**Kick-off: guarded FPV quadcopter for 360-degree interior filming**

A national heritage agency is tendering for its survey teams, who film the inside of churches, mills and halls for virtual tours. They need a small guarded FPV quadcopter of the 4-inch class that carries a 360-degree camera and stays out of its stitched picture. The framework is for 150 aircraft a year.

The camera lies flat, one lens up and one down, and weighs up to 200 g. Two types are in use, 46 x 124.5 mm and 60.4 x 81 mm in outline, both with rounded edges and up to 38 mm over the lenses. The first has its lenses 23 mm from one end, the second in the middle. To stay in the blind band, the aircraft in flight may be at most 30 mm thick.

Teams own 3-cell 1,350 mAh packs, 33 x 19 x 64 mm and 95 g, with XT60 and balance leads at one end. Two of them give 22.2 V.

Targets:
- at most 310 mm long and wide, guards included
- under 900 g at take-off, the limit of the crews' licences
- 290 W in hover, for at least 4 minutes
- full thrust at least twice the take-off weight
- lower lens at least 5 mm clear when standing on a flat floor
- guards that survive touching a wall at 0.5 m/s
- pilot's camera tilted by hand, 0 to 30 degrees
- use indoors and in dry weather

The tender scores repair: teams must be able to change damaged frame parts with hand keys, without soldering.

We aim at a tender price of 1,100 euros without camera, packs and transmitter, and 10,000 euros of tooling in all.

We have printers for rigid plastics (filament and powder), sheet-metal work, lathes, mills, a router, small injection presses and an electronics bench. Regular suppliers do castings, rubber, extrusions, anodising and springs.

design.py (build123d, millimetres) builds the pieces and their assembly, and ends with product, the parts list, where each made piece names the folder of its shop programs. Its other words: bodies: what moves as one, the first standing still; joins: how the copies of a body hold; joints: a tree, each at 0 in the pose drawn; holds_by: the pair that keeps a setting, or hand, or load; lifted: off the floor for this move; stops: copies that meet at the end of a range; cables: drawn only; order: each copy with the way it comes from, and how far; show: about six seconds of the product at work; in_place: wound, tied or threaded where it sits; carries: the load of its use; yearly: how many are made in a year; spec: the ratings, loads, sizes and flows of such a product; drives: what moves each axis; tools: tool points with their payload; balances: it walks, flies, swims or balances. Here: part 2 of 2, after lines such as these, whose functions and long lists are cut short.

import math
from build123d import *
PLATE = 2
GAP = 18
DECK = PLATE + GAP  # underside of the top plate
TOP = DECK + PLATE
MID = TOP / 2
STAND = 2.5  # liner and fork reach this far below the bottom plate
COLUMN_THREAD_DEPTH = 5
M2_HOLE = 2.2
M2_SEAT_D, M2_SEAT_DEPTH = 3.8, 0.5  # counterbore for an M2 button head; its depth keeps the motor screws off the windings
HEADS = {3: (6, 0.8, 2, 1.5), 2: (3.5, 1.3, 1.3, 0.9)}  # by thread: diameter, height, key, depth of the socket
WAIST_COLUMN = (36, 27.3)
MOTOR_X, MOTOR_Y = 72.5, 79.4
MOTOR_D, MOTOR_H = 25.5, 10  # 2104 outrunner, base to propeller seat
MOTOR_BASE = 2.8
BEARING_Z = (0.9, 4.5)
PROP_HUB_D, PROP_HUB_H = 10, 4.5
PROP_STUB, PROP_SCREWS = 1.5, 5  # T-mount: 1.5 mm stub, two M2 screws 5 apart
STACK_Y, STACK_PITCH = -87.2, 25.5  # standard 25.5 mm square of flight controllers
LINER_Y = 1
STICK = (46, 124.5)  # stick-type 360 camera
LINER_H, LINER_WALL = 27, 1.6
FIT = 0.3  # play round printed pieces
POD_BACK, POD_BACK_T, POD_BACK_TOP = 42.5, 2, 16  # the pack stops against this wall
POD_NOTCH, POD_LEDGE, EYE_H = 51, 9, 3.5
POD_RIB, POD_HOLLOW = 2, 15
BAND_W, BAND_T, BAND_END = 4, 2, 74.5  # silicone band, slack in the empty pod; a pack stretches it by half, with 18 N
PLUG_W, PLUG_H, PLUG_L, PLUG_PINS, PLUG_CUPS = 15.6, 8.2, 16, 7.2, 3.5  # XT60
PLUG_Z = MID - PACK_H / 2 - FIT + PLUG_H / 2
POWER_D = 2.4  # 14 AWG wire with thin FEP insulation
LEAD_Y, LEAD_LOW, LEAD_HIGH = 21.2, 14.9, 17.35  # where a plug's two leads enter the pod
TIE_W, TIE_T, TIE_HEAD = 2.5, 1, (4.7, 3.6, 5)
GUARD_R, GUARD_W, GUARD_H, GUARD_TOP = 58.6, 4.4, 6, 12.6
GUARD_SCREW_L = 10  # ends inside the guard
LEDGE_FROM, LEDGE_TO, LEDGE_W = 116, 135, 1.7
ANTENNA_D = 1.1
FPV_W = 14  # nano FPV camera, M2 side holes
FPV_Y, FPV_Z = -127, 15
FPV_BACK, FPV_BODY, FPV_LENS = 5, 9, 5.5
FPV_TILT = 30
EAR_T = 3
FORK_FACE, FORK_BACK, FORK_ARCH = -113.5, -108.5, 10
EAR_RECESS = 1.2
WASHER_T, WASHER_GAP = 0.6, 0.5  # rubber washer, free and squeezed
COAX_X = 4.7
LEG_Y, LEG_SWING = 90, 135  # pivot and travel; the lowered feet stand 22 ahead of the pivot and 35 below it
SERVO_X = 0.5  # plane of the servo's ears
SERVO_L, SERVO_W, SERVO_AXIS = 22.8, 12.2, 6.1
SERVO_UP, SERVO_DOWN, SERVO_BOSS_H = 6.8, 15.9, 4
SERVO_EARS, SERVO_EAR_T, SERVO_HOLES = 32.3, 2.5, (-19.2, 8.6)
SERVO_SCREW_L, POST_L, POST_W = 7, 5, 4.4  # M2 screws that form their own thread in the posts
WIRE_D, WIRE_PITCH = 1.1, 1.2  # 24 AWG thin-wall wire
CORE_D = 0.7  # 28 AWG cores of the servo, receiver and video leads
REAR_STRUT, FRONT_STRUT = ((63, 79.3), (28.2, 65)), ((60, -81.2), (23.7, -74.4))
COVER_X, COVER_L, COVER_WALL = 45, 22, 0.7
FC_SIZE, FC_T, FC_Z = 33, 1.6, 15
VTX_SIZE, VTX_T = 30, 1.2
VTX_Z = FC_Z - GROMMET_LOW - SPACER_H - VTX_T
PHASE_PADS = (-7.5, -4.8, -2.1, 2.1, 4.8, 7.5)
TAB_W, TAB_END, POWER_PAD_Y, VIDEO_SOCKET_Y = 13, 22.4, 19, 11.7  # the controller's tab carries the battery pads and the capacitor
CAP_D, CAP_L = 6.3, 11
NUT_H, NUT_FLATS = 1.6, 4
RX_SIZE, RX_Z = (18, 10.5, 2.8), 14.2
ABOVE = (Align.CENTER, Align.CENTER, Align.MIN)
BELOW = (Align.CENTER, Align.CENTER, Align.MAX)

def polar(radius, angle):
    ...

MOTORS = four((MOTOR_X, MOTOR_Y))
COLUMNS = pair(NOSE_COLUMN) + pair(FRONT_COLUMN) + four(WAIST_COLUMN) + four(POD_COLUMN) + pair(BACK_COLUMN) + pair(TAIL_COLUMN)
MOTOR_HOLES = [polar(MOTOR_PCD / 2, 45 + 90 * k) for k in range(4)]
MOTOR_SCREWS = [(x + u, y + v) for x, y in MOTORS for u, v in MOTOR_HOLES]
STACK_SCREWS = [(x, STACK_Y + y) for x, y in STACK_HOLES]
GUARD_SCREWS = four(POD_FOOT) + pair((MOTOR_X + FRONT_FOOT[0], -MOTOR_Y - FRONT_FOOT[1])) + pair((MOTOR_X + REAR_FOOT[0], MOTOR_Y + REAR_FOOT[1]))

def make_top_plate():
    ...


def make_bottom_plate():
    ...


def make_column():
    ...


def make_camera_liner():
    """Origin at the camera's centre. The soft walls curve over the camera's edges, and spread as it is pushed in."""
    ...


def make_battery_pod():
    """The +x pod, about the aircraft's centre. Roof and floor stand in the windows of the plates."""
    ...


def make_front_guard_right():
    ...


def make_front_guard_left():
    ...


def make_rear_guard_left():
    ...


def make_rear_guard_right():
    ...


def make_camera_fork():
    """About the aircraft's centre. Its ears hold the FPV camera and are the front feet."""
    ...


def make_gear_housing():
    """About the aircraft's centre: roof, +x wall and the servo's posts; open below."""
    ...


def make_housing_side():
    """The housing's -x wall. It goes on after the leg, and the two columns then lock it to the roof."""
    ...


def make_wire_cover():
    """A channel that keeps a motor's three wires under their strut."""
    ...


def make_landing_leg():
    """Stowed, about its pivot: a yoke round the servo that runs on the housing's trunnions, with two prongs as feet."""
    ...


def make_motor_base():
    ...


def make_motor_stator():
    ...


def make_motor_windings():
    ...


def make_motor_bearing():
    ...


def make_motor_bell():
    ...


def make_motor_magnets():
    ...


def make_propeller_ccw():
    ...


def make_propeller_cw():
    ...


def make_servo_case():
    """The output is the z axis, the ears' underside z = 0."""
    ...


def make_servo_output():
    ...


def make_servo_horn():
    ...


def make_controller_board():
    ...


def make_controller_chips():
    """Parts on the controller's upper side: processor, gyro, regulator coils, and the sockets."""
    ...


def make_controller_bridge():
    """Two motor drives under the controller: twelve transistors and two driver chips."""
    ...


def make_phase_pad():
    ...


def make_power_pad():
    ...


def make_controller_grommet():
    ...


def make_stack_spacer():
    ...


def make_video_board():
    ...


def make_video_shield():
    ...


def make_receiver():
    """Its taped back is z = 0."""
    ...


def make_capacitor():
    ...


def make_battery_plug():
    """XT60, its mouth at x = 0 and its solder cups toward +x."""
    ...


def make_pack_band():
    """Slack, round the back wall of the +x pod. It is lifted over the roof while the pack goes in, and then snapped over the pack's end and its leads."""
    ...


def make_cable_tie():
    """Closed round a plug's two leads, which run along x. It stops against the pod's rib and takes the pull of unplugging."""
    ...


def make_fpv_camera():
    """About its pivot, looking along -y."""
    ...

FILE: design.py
# ---------------------------------------------------------------- bought: fasteners
def make_screw(d, length):
    head, height, key, depth = HEADS[d]
    with BuildPart() as screw:
        Cylinder(head / 2, height, align=ABOVE)
        fillet(screw.edges().sort_by(Axis.Z)[-1], height - 0.4)
        Cylinder(d / 2, length, align=BELOW)
        with BuildSketch(Plane.XY.offset(height)):
            RegularPolygon(key / 2, 6, major_radius=False)
        extrude(amount=-depth, mode=Mode.SUBTRACT)
    return screw.part


def make_lock_nut():
    with BuildPart() as nut:
        with BuildSketch():
            RegularPolygon(NUT_FLATS / 2, 6, major_radius=False)
        extrude(amount=NUT_H)
        Cylinder(1.9, NUT_H + 0.6, align=ABOVE)  # nylon collar
        Hole(1)
    return nut.part


def make_friction_washer():
    with BuildPart() as washer:
        Cylinder(2, WASHER_T, align=ABOVE)
        Hole(M2_HOLE / 2)
    return washer.part


# ---------------------------------------------------------------- places
def at(x, y, z):
    return Pos(x, y, z + STAND)


def spot(x, y, z):
    return [x, y, z + STAND]


def under_strut(strut, side):
    (x0, y0), (x1, y1) = strut
    slope = (y1 - y0) / (x1 - x0)
    return at(side * COVER_X, y0 + slope * (COVER_X - x0), DECK) * Rot(0, 0, side * math.degrees(math.atan(slope)))


FLIP = Rot(180, 0, 0)
ALONG_X = Location(Plane.YZ)
PROP_Z = DECK - MOTOR_H
SEAT_Z = TOP - M2_SEAT_DEPTH
SERVO = at(SERVO_X, LEG_Y, MID) * ALONG_X
PLUG_X = POD_BACK + POD_BACK_T + FIT
TIE_X = POD_NOTCH - TIE_HEAD[0] / 2
EAR_SEAT = FPV_W / 2 + EAR_T - EAR_RECESS

if __name__ == "__main__":
    column, pod, plug, band, tie, spacer = make_column(), make_battery_pod(), make_battery_plug(), make_pack_band(), make_cable_tie(), make_stack_spacer()
    frame_screw, short_screw, prop_screw, guard_screw, stack_screw = (make_screw(*size) for size in ((3, 5), (2, 4), (2, 7), (2, GUARD_SCREW_L), (2, 18)))
    base, stator, windings, bearing = make_motor_base(), make_motor_stator(), make_motor_windings(), make_motor_bearing()
    bell, magnets, ccw, cw = make_motor_bell(), make_motor_magnets(), make_propeller_ccw(), make_propeller_cw()
    grommet, bridge, phase_pad, power_pad = make_controller_grommet(), make_controller_bridge(), make_phase_pad(), make_power_pad()
    shield, servo_screw, camera_screw = make_video_shield(), make_screw(2, SERVO_SCREW_L), make_screw(2, 5)
    washer, cover, lock_nut = make_friction_washer(), make_wire_cover(), make_lock_nut()
    motors = [at(x, y, DECK) * FLIP for x, y in MOTORS]
    sides = [Rot(0, 0, 0), Rot(0, 0, 180)]
    controller = at(0, STACK_Y, FC_Z)
    assembly = Compound(children=[
        at(0, 0, 0) * make_bottom_plate(),  # Bottom plate-1
        at(0, 0, DECK) * make_top_plate(),  # Top plate-1
        *[at(x, y, PLATE) * column for x, y in COLUMNS],  # Column
        *[at(x, y, 0) * FLIP * frame_screw for x, y in COLUMNS],  # Frame screw
        *[at(x, y, TOP) * frame_screw for x, y in COLUMNS],  # Frame screw
        at(0, LINER_Y, MID) * make_camera_liner(),  # Camera liner-1
        *[at(0, 0, 0) * side * pod for side in sides],  # Battery pod
        *[side * at(PLUG_X, 0, PLUG_Z) * plug for side in sides],  # Battery plug
        *[side * at(0, 0, POD_LEDGE) * band for side in sides],  # Pack band
        *[at(x, -LEAD_Y, (LEAD_LOW + LEAD_HIGH) / 2) * tie for x in (TIE_X, -TIE_X)],  # Cable tie
        at(MOTOR_X, MOTOR_Y, 0) * make_rear_guard_left(),  # Rear left guard-1
        at(-MOTOR_X, MOTOR_Y, 0) * make_rear_guard_right(),  # Rear right guard-1
        at(MOTOR_X, -MOTOR_Y, 0) * sides[1] * make_front_guard_left(),  # Front left guard-1
        at(-MOTOR_X, -MOTOR_Y, 0) * sides[1] * make_front_guard_right(),  # Front right guard-1
        *[at(x, y, 0) * FLIP * guard_screw for x, y in GUARD_SCREWS],  # Guard screw
        at(0, 0, 0) * make_camera_fork(),  # Camera fork-1
        at(0, FPV_Y, FPV_Z) * make_fpv_camera(),  # FPV camera-1
        *[at(0, FPV_Y, FPV_Z) * side * Pos(EAR_SEAT, 0, 0) * ALONG_X * washer for side in sides],  # Friction washer
        *[at(0, FPV_Y, FPV_Z) * side * Pos(EAR_SEAT + WASHER_GAP, 0, 0) * ALONG_X * camera_screw for side in sides],  # Camera screw
        at(0, 0, 0) * make_gear_housing(),  # Gear housing-1
        at(0, 0, 0) * make_housing_side(),  # Housing side-1
        at(0, LEG_Y, MID) * make_landing_leg(),  # Landing leg-1
        SERVO * make_servo_case(),  # Servo case-1
        SERVO * make_servo_output(),  # Servo output-1
        SERVO * make_servo_horn(),  # Servo horn-1
        *[SERVO * Pos(x, 0, 0) * FLIP * servo_screw for x in SERVO_HOLES],  # Servo screw
        *[motor * base for motor in motors],  # Motor base
        *[motor * stator for motor in motors],  # Motor stator
        *[motor * windings for motor in motors],  # Motor windings
        *[motor * Pos(0, 0, z) * bearing for motor in motors for z in BEARING_Z],  # Motor bearing
        *[motor * bell for motor in motors],  # Motor bell
        *[motor * magnets for motor in motors],  # Motor magnets
        *[at(x, y, SEAT_Z) * short_screw for x, y in MOTOR_SCREWS],  # Motor screw
        *[under_strut(strut, side) * cover for strut in (REAR_STRUT, FRONT_STRUT) for side in (1, -1)],  # Wire cover
        *[at(x, y, PROP_Z) * sides[x < 0] * ccw for x, y in MOTORS if x * y > 0],  # Propeller CCW
        *[at(x, y, PROP_Z) * sides[x < 0] * cw for x, y in MOTORS if x * y < 0],  # Propeller CW
        *[at(x + u, y, PROP_Z - PROP_HUB_H) * FLIP * prop_screw for x, y in MOTORS for u in (PROP_SCREWS / 2, -PROP_SCREWS / 2)],  # Propeller screw
        controller * make_controller_board(),  # Controller board-1
        controller * Pos(0, 0, FC_T) * make_controller_chips(),  # Controller chips-1
        *[controller * side * Pos(7, 0, 0) * bridge for side in sides],  # Controller bridges
        *[controller * Pos(0, y, 0) * side * Pos(FC_SIZE / 2, 0, 0) * phase_pad for side in sides for y in PHASE_PADS],  # Controller phase pad
        *[controller * Pos(0, POWER_PAD_Y, 0) * side * Pos(TAB_W / 2, 0, 0) * power_pad for side in sides],  # Controller power pad
        *[at(x, y, FC_Z) * grommet for x, y in STACK_SCREWS],  # Controller grommet
        *[at(x, y, VTX_Z + VTX_T) * spacer for x, y in STACK_SCREWS],  # Stack spacer
        at(0, STACK_Y, VTX_Z) * make_video_board(),  # Video board-1
        *[at(0, STACK_Y + 1, z) * turn * shield for z, turn in ((VTX_Z + VTX_T, sides[0]), (VTX_Z, FLIP))],  # Video shield
        *[at(x, y, SEAT_Z) * stack_screw for x, y in STACK_SCREWS],  # Stack screw
        *[at(x, y, VTX_Z) * FLIP * lock_nut for x, y in STACK_SCREWS],  # Lock nut
        at(0, FORK_BACK, RX_Z) * Rot(-90, 0, 0) * make_receiver(),  # Receiver-1
        controller * Pos(0, POWER_PAD_Y, -CAP_L) * make_capacitor(),  # Capacitor-1
    ])


# ---------------------------------------------------------------- wiring
UNDER_DECK = DECK - 0.65
ON_PAD, UNDER_PAD, OVER_BOARD = FC_Z + FC_T + 0.75, FC_Z - 0.2 - POWER_D / 2, FC_Z + FC_T + 0.3 + POWER_D / 2
PASSAGE_X, LINER_SIDE_X = 42.4, 28.2  # behind the pods, and in the liner's troughs
FC_REAR, VTX_FRONT, TAB_Y = STACK_Y + FC_SIZE / 2, STACK_Y - VTX_SIZE / 2, STACK_Y + POWER_PAD_Y
VTX_SOCKET_Z, IN_SOCKET = VTX_Z + VTX_T + 0.7, FC_Z + FC_T + 1.45


def lead(d, finish, points, side=1):
    """A cable along straight runs, with bends of more than three diameters' radius."""
    points = [Vector(side * x, y, z + STAND) for x, y, z in points]
    ways = [(b - a).normalized() for a, b in zip(points, points[1:])]
    through = [(points[0], ways[0])]
    for corner, into, out in zip(points[1:], ways, ways[1:]):
        back = max(3.2 * d * math.tan(math.radians(into.get_angle(out)) / 2), 0.8)
        through += [(corner - into * back, into), (corner + out * back, out)]
    through.append((points[-1], ways[-1]))
    return {"d": d, "finish": finish, "through": [["frame", [round(v, 2) for v in p], [round(v, 3) for v in w]] for p, w in through]}


def beside(points, shift):
    """The same run, moved to its left."""
    lefts = [Vector(a[1] - b[1], b[0] - a[0]).normalized() for a, b in zip(points, points[1:])]
    mitres = [lefts[0], *((a + b) / (1 + a.dot(b)) for a, b in zip(lefts, lefts[1:])), lefts[-1]]
    return [(x + shift * m.X, y + shift * m.Y, z) for (x, y, z), m in zip(points, mitres)]


def phase_wires(run, pads, side):
    wires = []
    for k, pad in zip((-1, 0, 1), pads):
        *points, (x, _, _) = beside(run, k * WIRE_PITCH)
        wires.append(lead(WIRE_D, "black rubber", [*points, (x, STACK_Y + pad, ON_PAD), (FC_SIZE / 2 - 1.5, STACK_Y + pad, ON_PAD)], side))
    return wires


def ribbon(*colours):
    """The finish of each core, and how far it lies from the middle of the ribbon."""
    return [(f"{colour} plastic", (k - (len(colours) - 1) / 2) * CORE_D) for k, colour in enumerate(colours)]


def power_run(pin, z, end_z):
    """From a plug's pin through a loop in the pod, which lets the plug come 30 out of the mouth; then round the waist column, along the trough and round the front column."""
    loop, waist, wall = BAND_END - 2.2, WAIST_COLUMN[0] + 4.3, STICK[0] / 2 + LINER_WALL + POWER_D / 2
    return [(PLUG_X + PLUG_L + PLUG_CUPS, pin, PLUG_Z), (loop, pin, PLUG_Z), (loop, 4.2 - LEAD_Y, z), (POD_NOTCH + 2 * POD_RIB, -LEAD_Y, z), (waist, -LEAD_Y, z),
            (waist, -32.5, z), (wall, -44.5, z), (wall, -54.5, z), (wall - 2.8, -64, z), (20.2, -73, end_z)]


def antenna(start, side):
    level = GUARD_TOP - GUARD_H / 2
    groove = [polar(GUARD_R + LEDGE_W - 0.5, a) for a in range(LEDGE_TO + 3, LEDGE_FROM - 1, -4)]
    return lead(ANTENNA_D, "black rubber", [*start, (19, -99.4, 13), (23.2, -105, 13.5), (23.4, -114.6, 13.4), *[(MOTOR_X + u, -MOTOR_Y - v, level) for u, v in groove]], side)


PAST_POD = [(x, y, UNDER_DECK) for x, y in ((LINER_SIDE_X, 65), (LINER_SIDE_X, 46), (PASSAGE_X, 32), (PASSAGE_X, -31), (LINER_SIDE_X, -44), (LINER_SIDE_X, -56.5))]
REAR_RUN = [(MOTOR_X - 5.3, MOTOR_Y, UNDER_DECK), (*REAR_STRUT[0], UNDER_DECK), *PAST_POD, (24.9, -69, ON_PAD), (20.6, -75.5, ON_PAD), (20.6, -77, ON_PAD)]
FRONT_RUN = [(x, y, UNDER_DECK) for x, y in ((MOTOR_X - 5.3, -MOTOR_Y), (64.3, -MOTOR_Y), *FRONT_STRUT, (21.6, -83), (21.6, -86))]
OVER_SERVO = MID + SERVO_W / 2 + 0.9
SERVO_LEAD_X = SERVO_X - SERVO_DOWN + 4
SERVO_TURN = [(LEG_Y + SERVO_AXIS, MID), (LEG_Y + 9.5, MID)]
SERVO_RUN = [(SERVO_LEAD_X, SERVO_TURN[-1][0], OVER_SERVO), (SERVO_LEAD_X, 76, OVER_SERVO), (22, 76, OVER_SERVO), *beside(PAST_POD, -WIRE_PITCH - (WIRE_D + 3 * CORE_D) / 2),
             (21, -70, UNDER_DECK), (16.5, -78.3, UNDER_DECK), (9.3, -78.3, UNDER_DECK), (7, FC_REAR - 2.9, IN_SOCKET), (2.8, FC_REAR - 2.9, IN_SOCKET)]
VIDEO_RUN = [(0, STACK_Y + VIDEO_SOCKET_Y - 1.5, 13.3), (0, -83, 13.3), (0, -93, 10.7), (0, VTX_FRONT + 3, 10.7)]
RECEIVER_RUN = [(-8.3, FORK_BACK + 1.4), (-8.3, -101), (-5, -101)]
LINK_RUN = power_run(PLUG_PINS / 2, LEAD_HIGH, OVER_BOARD)
SUPPLY_RUN = [*power_run(-PLUG_PINS / 2, LEAD_LOW, UNDER_PAD), (TAB_W / 2 - 1.7, TAB_Y - 0.3, UNDER_PAD)]

# Pack rail, 22.2 V, 13 A in hover, 26 A at the motors' rating, 44 A at their peak: the buyer's two 3S 1350 mAh packs in series, on XT60 plugs (30 A, 60 A peak)
#   and 14 AWG leads. Red lead from the right pod to the controller's plus, black lead from the left pod to its minus, link between the pods.
#   The capacitor is soldered into the controller's tab, between the battery pads.
# Four motors, 11 A peak each: one 40 A bridge each on the controller, three phase wires; back-EMF sensing, no brake, no encoder.
# 5 V rail, 2 A, from the controller: servo (0.7 A at stall, three-wire lead) and receiver (0.1 A, four-wire lead with its serial port).
# 9 V rail, 2 A, from the controller: video unit (0.7 A, six-wire harness), which feeds the FPV camera through its coaxial cable.
# Gyro, accelerometer, barometer and current shunt are on the controller. Stop: disarm switch and failsafe by radio, or pull a plug.
# There is no fuse, since one that blew would drop the aircraft: the controller limits the current and warns of low voltage.
# Everything electric hangs on the top plate and is wired while that lies open on its back; the bottom plate comes off without a joint being undone.
CABLES = [
    *[wire for side in (1, -1) for wire in phase_wires(REAR_RUN, PHASE_PADS[:2:-1], side) + phase_wires(FRONT_RUN, PHASE_PADS[2::-1], side)],
    lead(POWER_D, "red plastic", SUPPLY_RUN, -1),
    lead(POWER_D, "black plastic", SUPPLY_RUN),
    lead(POWER_D, "black plastic", [*LINK_RUN, (0, TAB_Y + 1.1, OVER_BOARD), *[(-x, y, z) for x, y, z in reversed(LINK_RUN)]]),
    *[lead(CORE_D, finish, [*[(SERVO_LEAD_X + shift, y, z) for y, z in SERVO_TURN], *beside(SERVO_RUN, shift)]) for finish, shift in ribbon("black", "red", "orange")],
    *[lead(CORE_D, finish, beside(VIDEO_RUN, shift)) for finish, shift in ribbon("red", "black", "white", "grey", "black", "yellow")],
    *[lead(CORE_D, finish, [(x, y, IN_SOCKET + shift) for x, y in RECEIVER_RUN]) for finish, shift in ribbon("black", "red", "white", "yellow")],
    antenna([(8.2, -106.2, RX_Z - 2), (11, -106.2, RX_Z - 2)], 1),
    antenna([(COAX_X, VTX_FRONT, VTX_SOCKET_Z), (COAX_X, -106.2, VTX_SOCKET_Z), (11, -106.2, VTX_SOCKET_Z)], -1),
    {"d": WIRE_D, "finish": "black rubber", "through": [["FPV camera", spot(COAX_X, FPV_Y + FPV_BACK, FPV_Z), [0, 1, 0]], ["frame", spot(COAX_X, FORK_FACE, VTX_SOCKET_Z), [0, 1, 0]],
                                                       ["frame", spot(COAX_X, VTX_FRONT, VTX_SOCKET_Z), [0, 1, 0]]]},
]


# ---------------------------------------------------------------- product
def copies(name, last, first=1):
    return [f"{name}-{k}" for k in range(first, last + 1)]


def put(names, way=(0, 0, 1), travel=35):
    return {"put": names, "from": list(way), "travel": travel}


def thread(d, start, end, male=False):
    return {"male": male, "d": d, "pitch": {2: 0.4, 3: 0.5}[d], "from": list(start), "to": list(end)}


def screw_entry(d, length):
    head = {3: "ultra-low", 2: "button"}[d]
    return {"bought": f"{head} head hexagon socket screw M{d}x{length}", "material": "steel", "finish": "blackened steel", "threads": [thread(d, (0, 0, 0), (0, 0, -length), True)]}


def grey(folder, material="PETG"):
    return {"folder": folder, "material": material, "finish": "#7d8286 plastic"}


def unit(name, material, finish, grams, **more):
    return {"bought": name, "material": material, "finish": finish, "grams": grams, **more}


MOTOR = "brushless outrunner motor 2104, 1800 KV, 6S, 11 A, shaft 1.5"
SERVO_NAME = "9 g servo with a short horn, 5 V, 0.7 A, 0.15 N m"
CONTROLLER = "flight controller F405 with four 40 A motor drives, 6S, 5 V and 9 V 2 A regulators, 25.5 mm"
VIDEO = "digital video transmitter board 9 V 6 W, 25.5 mm"
ROTORS = [("rear left rotor", "Propeller CCW-1"), ("rear right rotor", "Propeller CW-1"), ("front left rotor", "Propeller CW-2"), ("front right rotor", "Propeller CCW-2")]
GUARDS = ["Rear left guard-1", "Rear right guard-1", "Front left guard-1", "Front right guard-1"]
DOWN = (0, 0, -1)


def motor_parts(k):
    return [f"Motor {part}-{k}" for part in ("base", "stator", "windings", "bell", "magnets")] + copies("Motor bearing", 2 * k, 2 * k - 1)


def spin(turns):
    return {name: 360 * turns for name, _ in ROTORS}


product = {
    "name": "4-inch guarded FPV quadcopter for a 360-degree camera",
    "yearly": 150,
    "pieces": {
        "Top plate": {"folder": "top_plate", "material": "aluminium 7075-T6", "finish": "black anodised"},
        "Bottom plate": {"folder": "bottom_plate", "material": "aluminium 7075-T6", "finish": "black anodised"},
        "Column": {"folder": "column", "material": "aluminium 6061-T6", "finish": "black anodised",
                   "threads": [thread(3, (0, 0, 0), (0, 0, COLUMN_THREAD_DEPTH)), thread(3, (0, 0, GAP), (0, 0, GAP - COLUMN_THREAD_DEPTH))]},
        "Camera liner": grey("liner", "TPU"),
        "Battery pod": grey("pod"),
        "Front left guard": grey("front_guard_left"),
        "Front right guard": grey("front_guard_right"),
        "Rear left guard": grey("rear_guard_left"),
        "Rear right guard": grey("rear_guard_right"),
        "Camera fork": grey("fork", "PA12"),
        "Gear housing": grey("gear_housing"),
        "Housing side": grey("housing_side"),
        "Landing leg": grey("leg", "PA12"),
        "Wire cover": {"folder": "wire_cover", "material": "PETG", "finish": "black plastic"},
        "Frame screw": screw_entry(3, 5),
        "Motor screw": screw_entry(2, 4),
        "Camera screw": screw_entry(2, 5),
        "Friction washer": unit("rubber washer 2.2 x 4 x 0.6", "rubber EPDM", "black rubber", 0.01),
        "Propeller screw": screw_entry(2, 7),
        "Guard screw": {**screw_entry(2, GUARD_SCREW_L), "threads": [{**thread(2, (0, 0, 0), (0, 0, -GUARD_SCREW_L), True), "pitch": -0.4}]},  # forms its thread in the guard
        "Stack screw": screw_entry(2, 18),
        "Lock nut": {"bought": "ISO10511 M2", "finish": "blackened steel"},
        "Servo screw": {**screw_entry(2, SERVO_SCREW_L), "threads": [{**thread(2, (0, 0, 0), (0, 0, -SERVO_SCREW_L), True), "pitch": -0.4}]},  # forms its thread in the housing
        "Stack spacer": unit("round spacer M2 x 6, bore 2.2, outside 4, nylon", "nylon", "black plastic", 0.06),
        "Motor base": unit(MOTOR, "aluminium 7075", "black anodised", 1.3, threads=[thread(2, (x, y, 0), (x, y, MOTOR_BASE)) for x, y in MOTOR_HOLES]),
        "Motor stator": unit(MOTOR, "silicon steel", "steel", 4.4),
        "Motor windings": unit(MOTOR, "copper", "copper", 3.8),
        "Motor bearing": unit(MOTOR, "bearing steel", "steel", 0.45),
        "Motor bell": unit(MOTOR, "aluminium and steel", "black anodised", 4.3, threads=[thread(2, (x, 0, MOTOR_H), (x, 0, MOTOR_H - 2.9)) for x in (PROP_SCREWS / 2, -PROP_SCREWS / 2)]),
        "Motor magnets": unit(MOTOR, "neodymium", "nickel", 2.3),
        "Propeller CCW": unit("propeller 4023, three blades, anticlockwise, T-mount", "PC", "clear", 1.6),
        "Propeller CW": unit("propeller 4023, three blades, clockwise, T-mount", "PC", "clear", 1.6),
        "Servo case": unit(SERVO_NAME, "pa6, glass-filled", "black plastic", 8.3),
        "Servo output": unit(SERVO_NAME, "brass", "brass", 0.69),
        "Servo horn": unit(SERVO_NAME, "pom", "white plastic", 0.4),
        "Controller board": unit(CONTROLLER, "FR4", "#14171a plastic", 5.6),
        "Controller chips": unit(CONTROLLER, "epoxy", "black plastic", 1.6),
        "Controller bridges": unit(CONTROLLER, "epoxy", "#303236 plastic", 0.7),
        "Controller phase pad": unit(CONTROLLER, "copper", "gold", 0.02),
        "Controller power pad": unit(CONTROLLER, "copper", "gold", 0.04),
        "Controller grommet": unit(CONTROLLER, "silicone", "black rubber", 0.08),
        "Video board": unit(VIDEO, "FR4", "#14171a plastic", 3.6),
        "Video shield": unit(VIDEO, "nickel silver", "steel", 1.2),
        "FPV camera": unit("nano FPV camera module 14 mm, with lens and brass M2 inserts", "ABS", "black plastic", 3.5, threads=[thread(2, (s * FPV_W / 2, 0, 0), (s * (FPV_W / 2 - 3.5), 0, 0)) for s in (1, -1)]),
        "Receiver": unit("radio receiver module 2.4 GHz, 5 V 0.5 W", "FR4", "#14171a plastic", 0.8),
        "Capacitor": unit("polymer electrolytic capacitor 220 uF 35 V, 6.3 x 11", "aluminium", "black plastic", 0.7),
        "Battery plug": unit("XT60 power plug for the battery lead, male, 30 A, 60 A peak", "PA6", "black plastic", 3.3),
        "Pack band": unit("elastic battery band 4 x 2, 135 round, silicone 60 Shore A", "silicone", "black rubber", 1.3),
        "Cable tie": unit("nylon cable tie, 2.5 wide and 100 long, 80 N, closed round two leads", "pa66", "black plastic", 0.1),
    },
    "bodies": {
        "frame": ["Bottom plate-1"],
        **{name: [f"Motor bell-{k}", f"Motor magnets-{k}", prop, *copies("Propeller screw", 2 * k, 2 * k - 1)] for k, (name, prop) in enumerate(ROTORS, 1)},
        "leg": ["Landing leg-1", "Servo output-1", "Servo horn-1"],
        "FPV camera": ["FPV camera-1", *copies("Camera screw", 2), *copies("Friction washer", 2)],
    },
    "joins": [
        *[[f"Wire cover-{k}", "Top plate-1", "glue"] for k in range(1, 5)],  # tape round cover and strut
        ["Receiver-1", "Camera fork-1", "glue"],  # foam tape
        ["Capacitor-1", "Controller board-1", "solder"],
        *[[f"Video shield-{k}", "Video board-1", "solder"] for k in (1, 2)],
        *[[f"Battery plug-{k}", f"Battery pod-{k}", "rests"] for k in (1, 2)],  # on its leads, stowed in the empty pod
        *[[f"Frame screw-{k + 1}", f"Column-{k % 16 + 1}", "glue"] for k in range(32)],
        *[[f"Motor screw-{k + 1}", f"Motor base-{k // 4 + 1}", "glue"] for k in range(16)],
        *[[f"Propeller screw-{k + 1}", f"Motor bell-{k // 2 + 1}", "glue"] for k in range(8)],
        *[[f"Camera screw-{k}", "FPV camera-1", "glue"] for k in (1, 2)],
    ],
    "joints": [
        *[{"name": name, "type": "hinge", "on": "frame", "moves": name, "at": spot(x, y, PROP_Z), "axis": [0, 0, 1 if x * y > 0 else -1]} for (name, _), (x, y) in zip(ROTORS, MOTORS)],
        {"name": "landing gear", "type": "hinge", "on": "frame", "moves": "leg", "at": spot(0, LEG_Y, MID), "axis": [-1, 0, 0], "range": [0, LEG_SWING], "lifted": True},
        {"name": "camera tilt", "type": "hinge", "on": "frame", "moves": "FPV camera", "at": spot(0, FPV_Y, FPV_Z), "axis": [-1, 0, 0], "range": [0, FPV_TILT], "holds_by": ["Friction washer-1", "Camera fork-1"]},
    ],
    "stops": [
        {"joint": "landing gear", "at": LEG_SWING, "between": ["Landing leg-1", "Bottom plate-1"]},
        *[{"joint": "camera tilt", "at": end, "between": ["FPV camera-1", "Camera fork-1"]} for end in (0, FPV_TILT)],
    ],
    "drives": [
        # 5.3 mN m an ampere: 6.5 A steady, 11 A peak, 30,000 rpm under load
        *[{"joint": name, "by": [f"Motor stator-{k}", f"Motor bell-{k}"], "rated": 0.034, "peak": 0.058, "speed": 180000} for k, (name, _) in enumerate(ROTORS, 1)],
        # The gear moves only unloaded, in the air or in the hand. The servo's end point is set just short of the stop;
        # the aircraft's weight then holds the leg on it, against a drag of up to 0.6 times the load on the feet.
        {"joint": "landing gear", "by": ["Servo case-1", "Servo output-1"], "rated": 0.05, "peak": 0.15, "speed": 500},
    ],
    "tools": [{"on": "Camera liner-1", "at": spot(0, LINER_Y, MID), "payload_kg": 0.2}],
    "balances": True,  # it flies
    "carries": [{"on": ["Camera liner-1"], "newtons": 6}, {"on": copies("Battery pod", 2), "newtons": 6}],  # camera and packs at full thrust, 3 g
    "cables": CABLES,
    "order": [
        {"put": ["Top plate-1"]},  # lying on its back
        *[put(motor_parts(k), DOWN, 20) for k in range(1, 5)],
        put(copies("Motor screw", 16), travel=10),
        put(copies("Wire cover", 4), DOWN, 10),
        put(copies("Stack screw", 4), travel=22),
        # The capacitor and the power leads are soldered to the controller beforehand, and the motor wires now, with its edges free.
        {"group": "controller", "steps": [
            {"put": ["Controller board-1", "Controller chips-1", *copies("Controller bridges", 2), *copies("Controller phase pad", 12), *copies("Controller power pad", 2), *copies("Controller grommet", 4)]},
            put(["Capacitor-1"], DOWN, 15)]},
        put(["@controller"], DOWN, 25),
        put(copies("Stack spacer", 4), DOWN, 15),
        put(["Video board-1", *copies("Video shield", 2)], DOWN, 15),
        put(copies("Lock nut", 4), DOWN, 8),
        put(copies("Column", 16), DOWN),
        put(copies("Frame screw", 32, 17), travel=10),
        # The power leads are threaded through the pods, tied, and get their plugs outside the mouths.
        *[step for k, way in ((1, 1), (2, -1)) for step in (
            {"group": f"pod {k}", "steps": [{"put": [f"Battery pod-{k}"]}, {"put": [f"Pack band-{k}"], "in_place": "threaded"}]},
            put([f"@pod {k}"], DOWN),
            {"put": [f"Cable tie-{k}"], "in_place": "tied"},
            put([f"Battery plug-{k}"], (way, 0, 0), 40))],
        {"group": "nose", "steps": [{"put": ["Camera fork-1"]}, put(["Receiver-1"], (0, 1, 0), 15)]},
        put(["@nose"], DOWN),
        {"group": "servo and leg", "steps": [{"put": ["Servo case-1", "Servo output-1", "Servo horn-1"]}, put(["Landing leg-1"], (0, 1, 0), 30)]},
        {"group": "gear", "steps": [
            {"put": ["Gear housing-1"]},
            {"put": ["@servo and leg"], "path": [[-3, 0, 0], [0, 0, -25]]},
            put(copies("Servo screw", 2), (-1, 0, 0), 35),
            put(["Housing side-1"], (-1, 0, 0), 15)]},
        put(["@gear"], DOWN),
        put(["Camera liner-1"], DOWN),
        put(["FPV camera-1"], (0, -1, 0), 20),
        *[put([f"{name}-{k}"], (way, 0, 0), 8) for k, way in ((1, 1), (2, -1)) for name in ("Friction washer", "Camera screw")],
        {"group": "belly", "steps": [{"put": ["Bottom plate-1"]}, put(GUARDS), put(copies("Guard screw", 8), DOWN, 14)]},
        put(["@belly"], DOWN),
        put(copies("Frame screw", 16), DOWN, 10),
        put([prop for _, prop in ROTORS], DOWN, 15),
        put(copies("Propeller screw", 8), DOWN, 12),
    ],
    "show": [
        {"move": {"camera tilt": FPV_TILT}, "seconds": 0.8},
        {"move": spin(1.5), "seconds": 1, "steady": True},
        {"move": {**spin(6), "landing gear": LEG_SWING}, "seconds": 1.3, "steady": True},
        {"move": spin(9), "seconds": 0.9, "steady": True},
        {"move": {**spin(14), "landing gear": 0}, "seconds": 1.3, "steady": True},
        {"move": spin(18), "seconds": 1, "steady": True},
    ],
    "spec": {
        "size": [265, 277, None], "grams": 333.5, "volts": 22.2, "watts": 290,  # mass without packs and 360 camera; power in hover
        "loads": [{"on": f"Motor base-{k}", "newtons": 5, "way": [0, 0, 1]} for k in range(1, 5)],  # full thrust
    },
}
